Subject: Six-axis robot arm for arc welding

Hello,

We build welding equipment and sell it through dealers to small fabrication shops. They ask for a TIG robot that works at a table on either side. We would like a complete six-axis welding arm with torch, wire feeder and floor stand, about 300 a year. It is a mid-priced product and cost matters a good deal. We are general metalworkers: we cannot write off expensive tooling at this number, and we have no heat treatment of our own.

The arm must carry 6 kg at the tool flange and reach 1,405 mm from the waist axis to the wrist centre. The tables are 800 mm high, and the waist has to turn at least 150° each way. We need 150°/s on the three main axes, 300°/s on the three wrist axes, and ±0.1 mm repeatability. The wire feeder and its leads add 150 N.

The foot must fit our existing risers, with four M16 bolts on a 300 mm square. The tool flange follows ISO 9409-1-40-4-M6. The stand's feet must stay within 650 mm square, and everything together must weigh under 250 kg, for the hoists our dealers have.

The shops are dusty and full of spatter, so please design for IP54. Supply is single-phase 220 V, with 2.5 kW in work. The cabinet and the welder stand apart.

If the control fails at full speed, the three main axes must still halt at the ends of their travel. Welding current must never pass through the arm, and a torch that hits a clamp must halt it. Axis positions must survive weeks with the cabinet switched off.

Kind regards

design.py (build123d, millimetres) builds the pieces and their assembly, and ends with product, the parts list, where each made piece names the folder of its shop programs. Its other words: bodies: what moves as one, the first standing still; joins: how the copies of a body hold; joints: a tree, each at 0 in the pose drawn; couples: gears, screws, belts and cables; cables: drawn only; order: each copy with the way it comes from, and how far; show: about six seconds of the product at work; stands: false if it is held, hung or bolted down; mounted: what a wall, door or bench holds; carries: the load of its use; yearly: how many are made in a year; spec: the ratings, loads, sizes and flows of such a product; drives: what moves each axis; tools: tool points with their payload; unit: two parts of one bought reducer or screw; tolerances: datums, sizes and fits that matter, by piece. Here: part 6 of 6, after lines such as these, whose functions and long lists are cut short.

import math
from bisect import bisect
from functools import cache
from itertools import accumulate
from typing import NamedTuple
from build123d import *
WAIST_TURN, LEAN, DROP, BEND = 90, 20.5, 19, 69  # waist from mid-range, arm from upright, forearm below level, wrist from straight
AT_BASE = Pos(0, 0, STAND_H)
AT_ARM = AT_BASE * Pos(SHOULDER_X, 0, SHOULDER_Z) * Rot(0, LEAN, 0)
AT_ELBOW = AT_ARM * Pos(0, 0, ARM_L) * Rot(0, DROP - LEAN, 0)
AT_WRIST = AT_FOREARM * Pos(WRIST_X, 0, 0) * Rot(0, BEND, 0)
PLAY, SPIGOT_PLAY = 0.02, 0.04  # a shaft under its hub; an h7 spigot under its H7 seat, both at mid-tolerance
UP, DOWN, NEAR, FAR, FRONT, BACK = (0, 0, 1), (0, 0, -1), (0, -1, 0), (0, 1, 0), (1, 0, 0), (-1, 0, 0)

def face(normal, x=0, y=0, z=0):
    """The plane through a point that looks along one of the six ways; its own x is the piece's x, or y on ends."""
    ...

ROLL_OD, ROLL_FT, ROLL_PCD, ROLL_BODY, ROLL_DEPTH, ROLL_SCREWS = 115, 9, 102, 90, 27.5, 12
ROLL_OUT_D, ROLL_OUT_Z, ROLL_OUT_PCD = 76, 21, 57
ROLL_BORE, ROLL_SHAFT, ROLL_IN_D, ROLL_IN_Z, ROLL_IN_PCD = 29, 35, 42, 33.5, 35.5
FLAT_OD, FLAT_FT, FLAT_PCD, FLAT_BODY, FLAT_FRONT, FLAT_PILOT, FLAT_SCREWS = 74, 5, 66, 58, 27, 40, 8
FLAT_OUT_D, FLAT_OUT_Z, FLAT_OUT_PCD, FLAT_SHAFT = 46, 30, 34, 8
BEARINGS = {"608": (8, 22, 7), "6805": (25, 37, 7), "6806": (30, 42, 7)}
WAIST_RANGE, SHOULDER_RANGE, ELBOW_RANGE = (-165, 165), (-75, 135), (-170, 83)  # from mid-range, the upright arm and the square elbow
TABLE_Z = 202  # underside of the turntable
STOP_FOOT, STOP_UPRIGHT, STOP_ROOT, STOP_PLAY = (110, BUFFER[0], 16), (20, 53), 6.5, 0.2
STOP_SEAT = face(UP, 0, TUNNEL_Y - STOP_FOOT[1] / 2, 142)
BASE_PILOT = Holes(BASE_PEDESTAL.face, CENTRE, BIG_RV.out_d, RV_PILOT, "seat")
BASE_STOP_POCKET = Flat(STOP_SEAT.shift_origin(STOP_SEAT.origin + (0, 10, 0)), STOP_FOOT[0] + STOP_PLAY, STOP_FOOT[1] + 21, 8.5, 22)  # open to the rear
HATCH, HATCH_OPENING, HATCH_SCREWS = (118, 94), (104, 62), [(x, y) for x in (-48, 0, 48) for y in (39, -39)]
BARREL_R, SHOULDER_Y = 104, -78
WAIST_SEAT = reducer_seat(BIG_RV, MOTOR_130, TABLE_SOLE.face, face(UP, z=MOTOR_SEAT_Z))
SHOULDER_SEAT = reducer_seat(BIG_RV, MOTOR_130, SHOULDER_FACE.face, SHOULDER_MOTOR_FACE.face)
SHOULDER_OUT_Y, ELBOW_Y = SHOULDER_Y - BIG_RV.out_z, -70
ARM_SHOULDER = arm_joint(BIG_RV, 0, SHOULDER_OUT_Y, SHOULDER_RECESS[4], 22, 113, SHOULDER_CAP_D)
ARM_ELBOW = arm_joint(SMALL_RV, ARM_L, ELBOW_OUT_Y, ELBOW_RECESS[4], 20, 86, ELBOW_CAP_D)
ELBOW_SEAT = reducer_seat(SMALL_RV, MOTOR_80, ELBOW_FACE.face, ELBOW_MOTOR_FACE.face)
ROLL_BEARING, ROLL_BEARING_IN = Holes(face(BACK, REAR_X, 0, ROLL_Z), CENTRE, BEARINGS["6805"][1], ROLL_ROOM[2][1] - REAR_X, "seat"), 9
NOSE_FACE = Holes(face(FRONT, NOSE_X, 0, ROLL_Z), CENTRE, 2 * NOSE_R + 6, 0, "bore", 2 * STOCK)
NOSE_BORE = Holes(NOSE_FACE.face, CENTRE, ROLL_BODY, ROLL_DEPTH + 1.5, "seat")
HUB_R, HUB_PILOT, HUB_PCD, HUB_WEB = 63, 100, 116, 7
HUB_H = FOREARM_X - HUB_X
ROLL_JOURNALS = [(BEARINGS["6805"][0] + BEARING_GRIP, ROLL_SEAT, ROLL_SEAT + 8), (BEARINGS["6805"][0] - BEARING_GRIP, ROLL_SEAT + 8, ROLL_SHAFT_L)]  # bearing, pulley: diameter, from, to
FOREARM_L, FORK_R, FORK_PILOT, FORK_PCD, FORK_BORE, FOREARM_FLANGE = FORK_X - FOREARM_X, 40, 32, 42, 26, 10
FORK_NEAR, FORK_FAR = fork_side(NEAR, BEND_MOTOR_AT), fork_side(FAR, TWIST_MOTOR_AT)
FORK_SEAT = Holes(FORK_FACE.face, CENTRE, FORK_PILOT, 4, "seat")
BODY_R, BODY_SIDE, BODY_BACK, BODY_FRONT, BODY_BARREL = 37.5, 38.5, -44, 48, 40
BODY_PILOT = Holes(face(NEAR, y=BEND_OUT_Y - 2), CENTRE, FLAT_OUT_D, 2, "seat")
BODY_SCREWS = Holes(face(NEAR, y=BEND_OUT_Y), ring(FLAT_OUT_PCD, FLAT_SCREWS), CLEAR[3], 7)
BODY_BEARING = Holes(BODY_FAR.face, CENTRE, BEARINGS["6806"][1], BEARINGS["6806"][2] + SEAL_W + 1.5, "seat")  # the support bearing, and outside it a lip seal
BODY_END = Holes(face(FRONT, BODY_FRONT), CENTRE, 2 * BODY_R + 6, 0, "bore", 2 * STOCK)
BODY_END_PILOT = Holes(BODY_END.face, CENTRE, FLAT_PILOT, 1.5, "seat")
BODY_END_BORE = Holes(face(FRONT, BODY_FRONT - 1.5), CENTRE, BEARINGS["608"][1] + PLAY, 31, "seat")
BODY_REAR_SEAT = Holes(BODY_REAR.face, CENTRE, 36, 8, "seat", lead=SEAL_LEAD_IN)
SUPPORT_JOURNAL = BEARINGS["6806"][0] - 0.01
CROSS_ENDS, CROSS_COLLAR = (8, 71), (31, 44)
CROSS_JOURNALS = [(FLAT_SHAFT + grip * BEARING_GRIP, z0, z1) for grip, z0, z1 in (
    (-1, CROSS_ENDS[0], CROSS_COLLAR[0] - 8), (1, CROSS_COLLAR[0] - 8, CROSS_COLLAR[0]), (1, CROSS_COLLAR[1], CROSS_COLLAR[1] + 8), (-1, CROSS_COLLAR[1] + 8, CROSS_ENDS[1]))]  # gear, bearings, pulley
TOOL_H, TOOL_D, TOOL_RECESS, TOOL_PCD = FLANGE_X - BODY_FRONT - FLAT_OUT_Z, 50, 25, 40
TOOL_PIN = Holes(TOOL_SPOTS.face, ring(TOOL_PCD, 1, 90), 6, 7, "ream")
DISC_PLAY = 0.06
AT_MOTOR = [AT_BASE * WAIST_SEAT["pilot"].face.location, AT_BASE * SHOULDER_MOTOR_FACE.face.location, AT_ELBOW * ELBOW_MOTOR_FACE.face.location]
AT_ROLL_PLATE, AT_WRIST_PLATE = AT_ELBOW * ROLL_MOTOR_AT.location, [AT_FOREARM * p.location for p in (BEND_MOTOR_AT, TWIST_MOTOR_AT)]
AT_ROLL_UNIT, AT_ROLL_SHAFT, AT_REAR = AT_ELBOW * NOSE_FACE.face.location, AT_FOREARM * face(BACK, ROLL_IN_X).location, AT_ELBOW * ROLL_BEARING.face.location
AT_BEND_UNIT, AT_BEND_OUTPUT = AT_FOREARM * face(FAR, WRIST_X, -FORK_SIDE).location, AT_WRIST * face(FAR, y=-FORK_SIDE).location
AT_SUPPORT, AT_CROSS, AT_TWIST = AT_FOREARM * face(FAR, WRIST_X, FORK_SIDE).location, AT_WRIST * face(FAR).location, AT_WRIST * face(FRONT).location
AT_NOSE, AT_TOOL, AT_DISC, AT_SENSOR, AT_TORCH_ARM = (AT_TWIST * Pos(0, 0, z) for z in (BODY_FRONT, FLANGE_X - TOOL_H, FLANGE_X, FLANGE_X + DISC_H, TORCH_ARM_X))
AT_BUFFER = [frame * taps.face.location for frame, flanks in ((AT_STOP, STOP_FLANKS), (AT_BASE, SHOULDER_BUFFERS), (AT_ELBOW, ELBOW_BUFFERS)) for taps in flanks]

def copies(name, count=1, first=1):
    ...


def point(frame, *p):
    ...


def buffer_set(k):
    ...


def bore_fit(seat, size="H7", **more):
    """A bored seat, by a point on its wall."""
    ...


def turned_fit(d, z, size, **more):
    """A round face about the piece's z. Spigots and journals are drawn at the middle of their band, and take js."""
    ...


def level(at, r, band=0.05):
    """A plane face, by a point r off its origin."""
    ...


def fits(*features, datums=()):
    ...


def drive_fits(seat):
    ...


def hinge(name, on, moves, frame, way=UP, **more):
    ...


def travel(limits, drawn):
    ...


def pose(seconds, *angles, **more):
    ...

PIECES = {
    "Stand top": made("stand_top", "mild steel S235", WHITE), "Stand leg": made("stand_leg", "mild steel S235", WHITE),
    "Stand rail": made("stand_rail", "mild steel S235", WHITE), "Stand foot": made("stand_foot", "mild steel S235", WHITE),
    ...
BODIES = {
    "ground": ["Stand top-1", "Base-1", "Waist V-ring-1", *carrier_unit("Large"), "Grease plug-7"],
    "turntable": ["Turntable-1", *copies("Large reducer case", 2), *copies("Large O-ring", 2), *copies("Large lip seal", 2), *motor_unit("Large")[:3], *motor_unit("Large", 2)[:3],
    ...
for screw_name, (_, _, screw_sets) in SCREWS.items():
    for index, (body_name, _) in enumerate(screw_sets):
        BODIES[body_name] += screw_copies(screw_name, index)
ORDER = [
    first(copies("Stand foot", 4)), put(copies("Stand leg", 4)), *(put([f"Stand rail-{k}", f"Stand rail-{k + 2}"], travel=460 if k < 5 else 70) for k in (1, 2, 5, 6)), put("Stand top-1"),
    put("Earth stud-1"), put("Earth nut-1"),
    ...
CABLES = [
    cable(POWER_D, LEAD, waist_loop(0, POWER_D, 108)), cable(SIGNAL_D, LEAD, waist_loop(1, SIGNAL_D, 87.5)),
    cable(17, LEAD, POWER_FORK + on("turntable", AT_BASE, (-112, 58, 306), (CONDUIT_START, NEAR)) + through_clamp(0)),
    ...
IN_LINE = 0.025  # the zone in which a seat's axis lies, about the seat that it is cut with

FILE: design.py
TOLERANCES = {
    "Base": fits(bore_fit(BASE_PILOT), {"at": point(STOP_SEAT.location, BASE_STOP_POCKET.w / 2, 5, 8), "place": 0.05}, {"at": point(STOP_SEAT.location, -BASE_STOP_POCKET.w / 2, 5, 8), "place": 0.05}),
    "Stop block": fits(*({"at": [s * STOP_FOOT[0] / 2, 0, STOP_FOOT[2] / 2], "place": 0.04} for s in (1, -1))),
    "Turntable": fits(*drive_fits(WAIST_SEAT), *drive_fits(SHOULDER_SEAT)),
    "Lower arm": fits(bore_fit(ARM_SHOULDER["pilot"]), bore_fit(ARM_ELBOW["pilot"])),
    "Elbow housing": fits(*drive_fits(ELBOW_SEAT), bore_fit(NOSE_BORE), bore_fit(ROLL_BEARING, position=IN_LINE), datums=(level(NOSE_FACE.face, ROLL_OD / 2), bore_fit(NOSE_BORE))),
    "Roll shaft": fits(turned_fit(ROLL_IN_D, -1, "H6"), *(turned_fit(d, z0 + 3, "js5", position=IN_LINE) for d, z0, _ in ROLL_JOURNALS),
                       datums=(level(face(UP), ROLL_IN_D / 2 - 1), turned_fit(ROLL_IN_D, -1, "H6"))),
    "Forearm hub": fits(turned_fit(ROLL_OUT_D, -1, "H7"), turned_fit(HUB_PILOT - SPIGOT_PLAY, HUB_H + 1, "js7")),
    "Forearm": fits(turned_fit(HUB_PILOT, 2, "H7"), turned_fit(FORK_PILOT - SPIGOT_PLAY, FOREARM_L + 1, "js7")),
    "Wrist fork": fits(*map(bore_fit, (FORK_SEAT, FORK_NEAR["bore"], FORK_FAR["bore"])), *(level(side["bore"].face, FLAT_PCD / 2) for side in (FORK_NEAR, FORK_FAR))),
    "Wrist body": fits(*map(bore_fit, (BODY_PILOT, BODY_BEARING, BODY_END_PILOT, BODY_END_BORE)), bore_fit(BODY_REAR_SEAT, "H8"),
                       level(BODY_SCREWS.face, FLAT_OUT_D / 2 - 2), level(BODY_END.face, FLAT_PCD / 2)),
    "Support hub": fits(turned_fit(BEARINGS["608"][1], -16, "H7"), turned_fit(SUPPORT_JOURNAL, -22, "js5"), turned_fit(FLAT_BODY - SPIGOT_PLAY, -8, "js7"),
                        level(face(UP, z=-FLAT_FT), FLAT_PCD / 2), level(face(UP, z=-2), 10)),
    "Cross shaft": fits(*(turned_fit(d, z1 - 2, "js5") for d, _, z1 in CROSS_JOURNALS[1:3]), *(level(face(UP, z=z), 4.7) for z in CROSS_COLLAR)),
    "Tool flange": fits(turned_fit(TOOL_RECESS, TOOL_H - 3, "H7"), turned_fit(TOOL_D, TOOL_H - 3, "h8"), turned_fit(FLAT_OUT_D, -1, "H7"), bore_fit(TOOL_PIN)),
    "Insulating disc": fits(turned_fit(TOOL_RECESS - DISC_PLAY, -2, "js9")),
}

product = {
    "name": "Six-axis arc welding robot arm",
    "yearly": 300,
    "pieces": PIECES,
    "bodies": BODIES,
    "joins": [
        *([f"Stand foot-{k}", f"Stand leg-{k}", "weld"] for k in range(1, 5)),  # MAG fillet welds
        *([f"Stand rail-{k + level}", f"Stand leg-{j}", "weld"] for level in (0, 4) for k in range(1, 5) for j in (k, k % 4 + 1)),
        *(["Stand top-1", f"Stand {piece}", "weld"] for k in range(1, 5) for piece in (f"leg-{k}", f"rail-{k + 4}")),
        ["Earth stud-1", "Stand top-1", "weld"], ["Earth stud-2", "Connector box-1", "weld"],  # stud welds
        ["Large dowel-1", "Base-1", "press"], ["Large dowel-2", "Lower arm-1", "press"], ["Elbow dowel-1", "Lower arm-1", "press"], ["Tool dowel-1", "Tool flange-1", "press"],
        ["Large lip seal-1", "Turntable-1", "press"], ["Large lip seal-2", "Turntable-1", "press"], ["Elbow lip seal-1", "Elbow housing-1", "press"],  # drawn as fitted, without their oversize
        ["Roll bearing inner ring-1", "Roll shaft-1", "press"], ["Bore circlip-1", "Support hub-1", "snap"],
        ["Support bearing outer ring-1", "Wrist body-1", "glue"], ["Wrist lip seal-1", "Wrist body-1", "press"],
        *([f"Small dowel-{k}", seat, "press"] for k, seat in enumerate(("Forearm hub-1", "Forearm hub-1", "Wrist fork-1", "Wrist body-1", "Tool flange-1"), 1)),
        ["Flange dowel-1", "Elbow housing-1", "press"], ["Flange dowel-2", "Wrist body-1", "press"],
        *([plug, "Insulating disc-1", "press"] for plug in copies("Insulating plug", 4)), ["Harness liner-1", "Base-1", "glue"], ["Pedestal liner-1", "Base-1", "glue"],
        *([f"Small bearing inner ring-{k}", shaft, "press"] for k, shaft in enumerate(("Cross shaft-1", "Cross shaft-1", "Twist reducer input-1"), 1)),
        ["Small bearing outer ring-3", "Wrist body-1", "glue"],  # retaining compound
        *([*buffer_set(k + 1), "glue"] for k in range(len(AT_BUFFER))),  # bonded by their maker
        ["Waist V-ring-1", "Base-1", "press"],  # stretched onto its seat
        *([nut, "Connector box-1", "press"] for nut in copies("Socket nut", 8) + copies("Hatch nut", len(HATCH_SCREWS))),  # self-clinching
        ["Harness grommet-1", "Turntable-1", "press"], ["Sleeve grommet-1", "Cable sleeve-1", "press"],
        ["Power cable plug-1", "Power socket-1", "snap"], ["Signal cable plug-1", "Signal socket-1", "snap"],  # by locking levers
        ["Torch arm-1", "Collision sensor stem-1", "clamp"], ["Torch arm-1", "Torch barrel-1", "clamp"], ["Guide clamp-1", "Torch barrel-1", "clamp"], ["Guide coupler-1", "Wire guide-1", "crimp"],
    ],
    "joints": [
        hinge("waist", "ground", "turntable", AT_BASE * Pos(0, 0, TABLE_Z), range=travel(WAIST_RANGE, WAIST_TURN)),
        hinge("shoulder", "turntable", "lower arm", AT_ARM * Pos(0, SHOULDER_Y, 0), FAR, range=travel(SHOULDER_RANGE, LEAN)),
        hinge("elbow", "lower arm", "elbow", AT_ELBOW * Pos(0, ELBOW_Y, 0), FAR, range=travel(ELBOW_RANGE, DROP - LEAN)),
        hinge("roll", "elbow", "forearm", AT_ROLL_UNIT, range=[-180, 180]),
        hinge("bend", "forearm", "wrist", AT_WRIST, FAR, range=travel((-130, 130), BEND)),
        hinge("twist", "wrist", "flange", AT_TOOL, range=[-360, 360]),
        hinge("waist rotor", "turntable", "waist rotor", AT_MOTOR[0]), hinge("shoulder rotor", "turntable", "shoulder rotor", AT_MOTOR[1]), hinge("elbow rotor", "elbow", "elbow rotor", AT_MOTOR[2]),
        hinge("roll input", "elbow", "roll input", AT_ROLL_UNIT), hinge("roll rotor", "elbow", "roll rotor", AT_ROLL_PLATE, DOWN),
        hinge("bend input", "forearm", "bend input", AT_BEND_UNIT), hinge("bend rotor", "forearm", "bend rotor", AT_WRIST_PLATE[0], DOWN),
        hinge("twist input", "wrist", "twist input", AT_NOSE), hinge("twist rotor", "forearm", "twist rotor", AT_WRIST_PLATE[1]),
        hinge("cross shaft", "wrist", "cross shaft", AT_CROSS * Pos(0, 0, BODY_SIDE)),  # its bearings sit in the fork, on the bend axis; its turn is counted from the wrist
    ],

    "couples": [
        {"follows": "waist rotor", "drive": "waist", "ratio": -101, "between": ["Large input gear-1", "Large crankshaft-1"], "unit": True},
        {"follows": "shoulder rotor", "drive": "shoulder", "ratio": 101, "between": ["Large input gear-2", "Large crankshaft-4"], "unit": True},
        {"follows": "elbow rotor", "drive": "elbow", "ratio": -101, "between": ["Elbow input gear-1", "Elbow crankshaft-1"], "unit": True},
        {"follows": "roll input", "drive": "roll", "ratio": -50, "between": ["Roll reducer input-1", "Roll reducer output-1"], "unit": True},
        {"follows": "roll rotor", "drive": "roll input", "between": ["Roll motor pulley-1", "Roll shaft pulley-1"], "belt": "Roll belt-1"},
        {"follows": "bend input", "drive": "bend", "ratio": -80, "between": ["Bend reducer input-1", "Bend reducer output-1"], "unit": True},
        {"follows": "bend rotor", "drive": "bend input", "between": ["Wrist pulley-1", "Bend input pulley-1"], "belt": "Bend belt-1"},
        {"follows": "twist input", "drive": "twist", "ratio": -50, "between": ["Twist reducer input-1", "Twist reducer output-1"], "unit": True},
        {"follows": "cross shaft", "drive": "twist input", "ratio": -1, "between": ["Mitre gear-1", "Mitre gear-2"]},
        {"follows": "twist rotor", "drive": "cross shaft", "between": ["Wrist pulley-2", "Cross shaft pulley-1"], "belt": "Twist belt-1"},  # it turns with the bend too, one to one
    ],
    "drives": [
        {"joint": "waist", "by": ["Large motor stator-1", "Large motor rotor-1"], "rated": 480, "peak": 1400, "speed": 175, "brake": True},
        {"joint": "shoulder", "by": ["Large motor stator-2", "Large motor rotor-2"], "rated": 480, "peak": 1400, "speed": 175, "brake": True},
        {"joint": "elbow", "by": ["Elbow motor stator-1", "Elbow motor rotor-1"], "rated": 190, "peak": 560, "speed": 185, "brake": True},
        {"joint": "roll", "by": ["Roll motor stator-1", "Roll motor rotor-1"], "rated": 35, "peak": 98, "speed": 330, "brake": True},
        {"joint": "bend", "by": ["Wrist motor stator-1", "Wrist motor rotor-1"], "rated": 17, "peak": 43, "speed": 360, "brake": True},
        {"joint": "twist", "by": ["Wrist motor stator-2", "Wrist motor rotor-2"], "rated": 11, "peak": 30, "speed": 600, "brake": True, "with": "bend"},
    ],
    "tools": [{"on": "Tool flange-1", "at": point(AT_DISC), "payload_kg": 6}],
    "carries": [{"on": ["Feeder plate-1"], "newtons": 150}],  # feeder, leads and their pull, estimated
    "tolerances": TOLERANCES,
    "cables": CABLES,
    "order": ORDER,
    "show": [
        pose(0.9, 72, -25, -5, -20, -30, -45),
        pose(1.4, -95, -25, -5, 40, -30, 90),
        pose(1, -16, -3, 14.4, 18.8, -18.4, -20),
        pose(0.4, -15.7, -0.1, 18.2, 20.8, -24.7, -20),
        pose(0.55, -9.4, -2.1, 20.7, 19.8, -26.9, -10, steady=True),
        pose(0.55, -3, -3.1, 21.8, 18.3, -28.7, 0, steady=True),
        pose(0.55, 3.5, -3, 21.6, 16.3, -30.1, 10, steady=True),
        pose(0.55, 9.8, -1.9, 20, 13.8, -31, 20, steady=True),
        pose(0.8, 0, 0, 0, 0, 0, 0),
    ],
    "stands": False,
    "mounted": copies("Stand foot", 4),  # by an M12 floor anchor each
    # 145 kg of arm, with an estimated 52 kg of stand and 10 kg of feeder and torch
    "spec": {"grams": 207000, "volts": 220, "watts": 2500, "ip": 54, "mates": [["Tool flange-1", "PCD 40"], ["Base-1", "holes 300"]]},
}
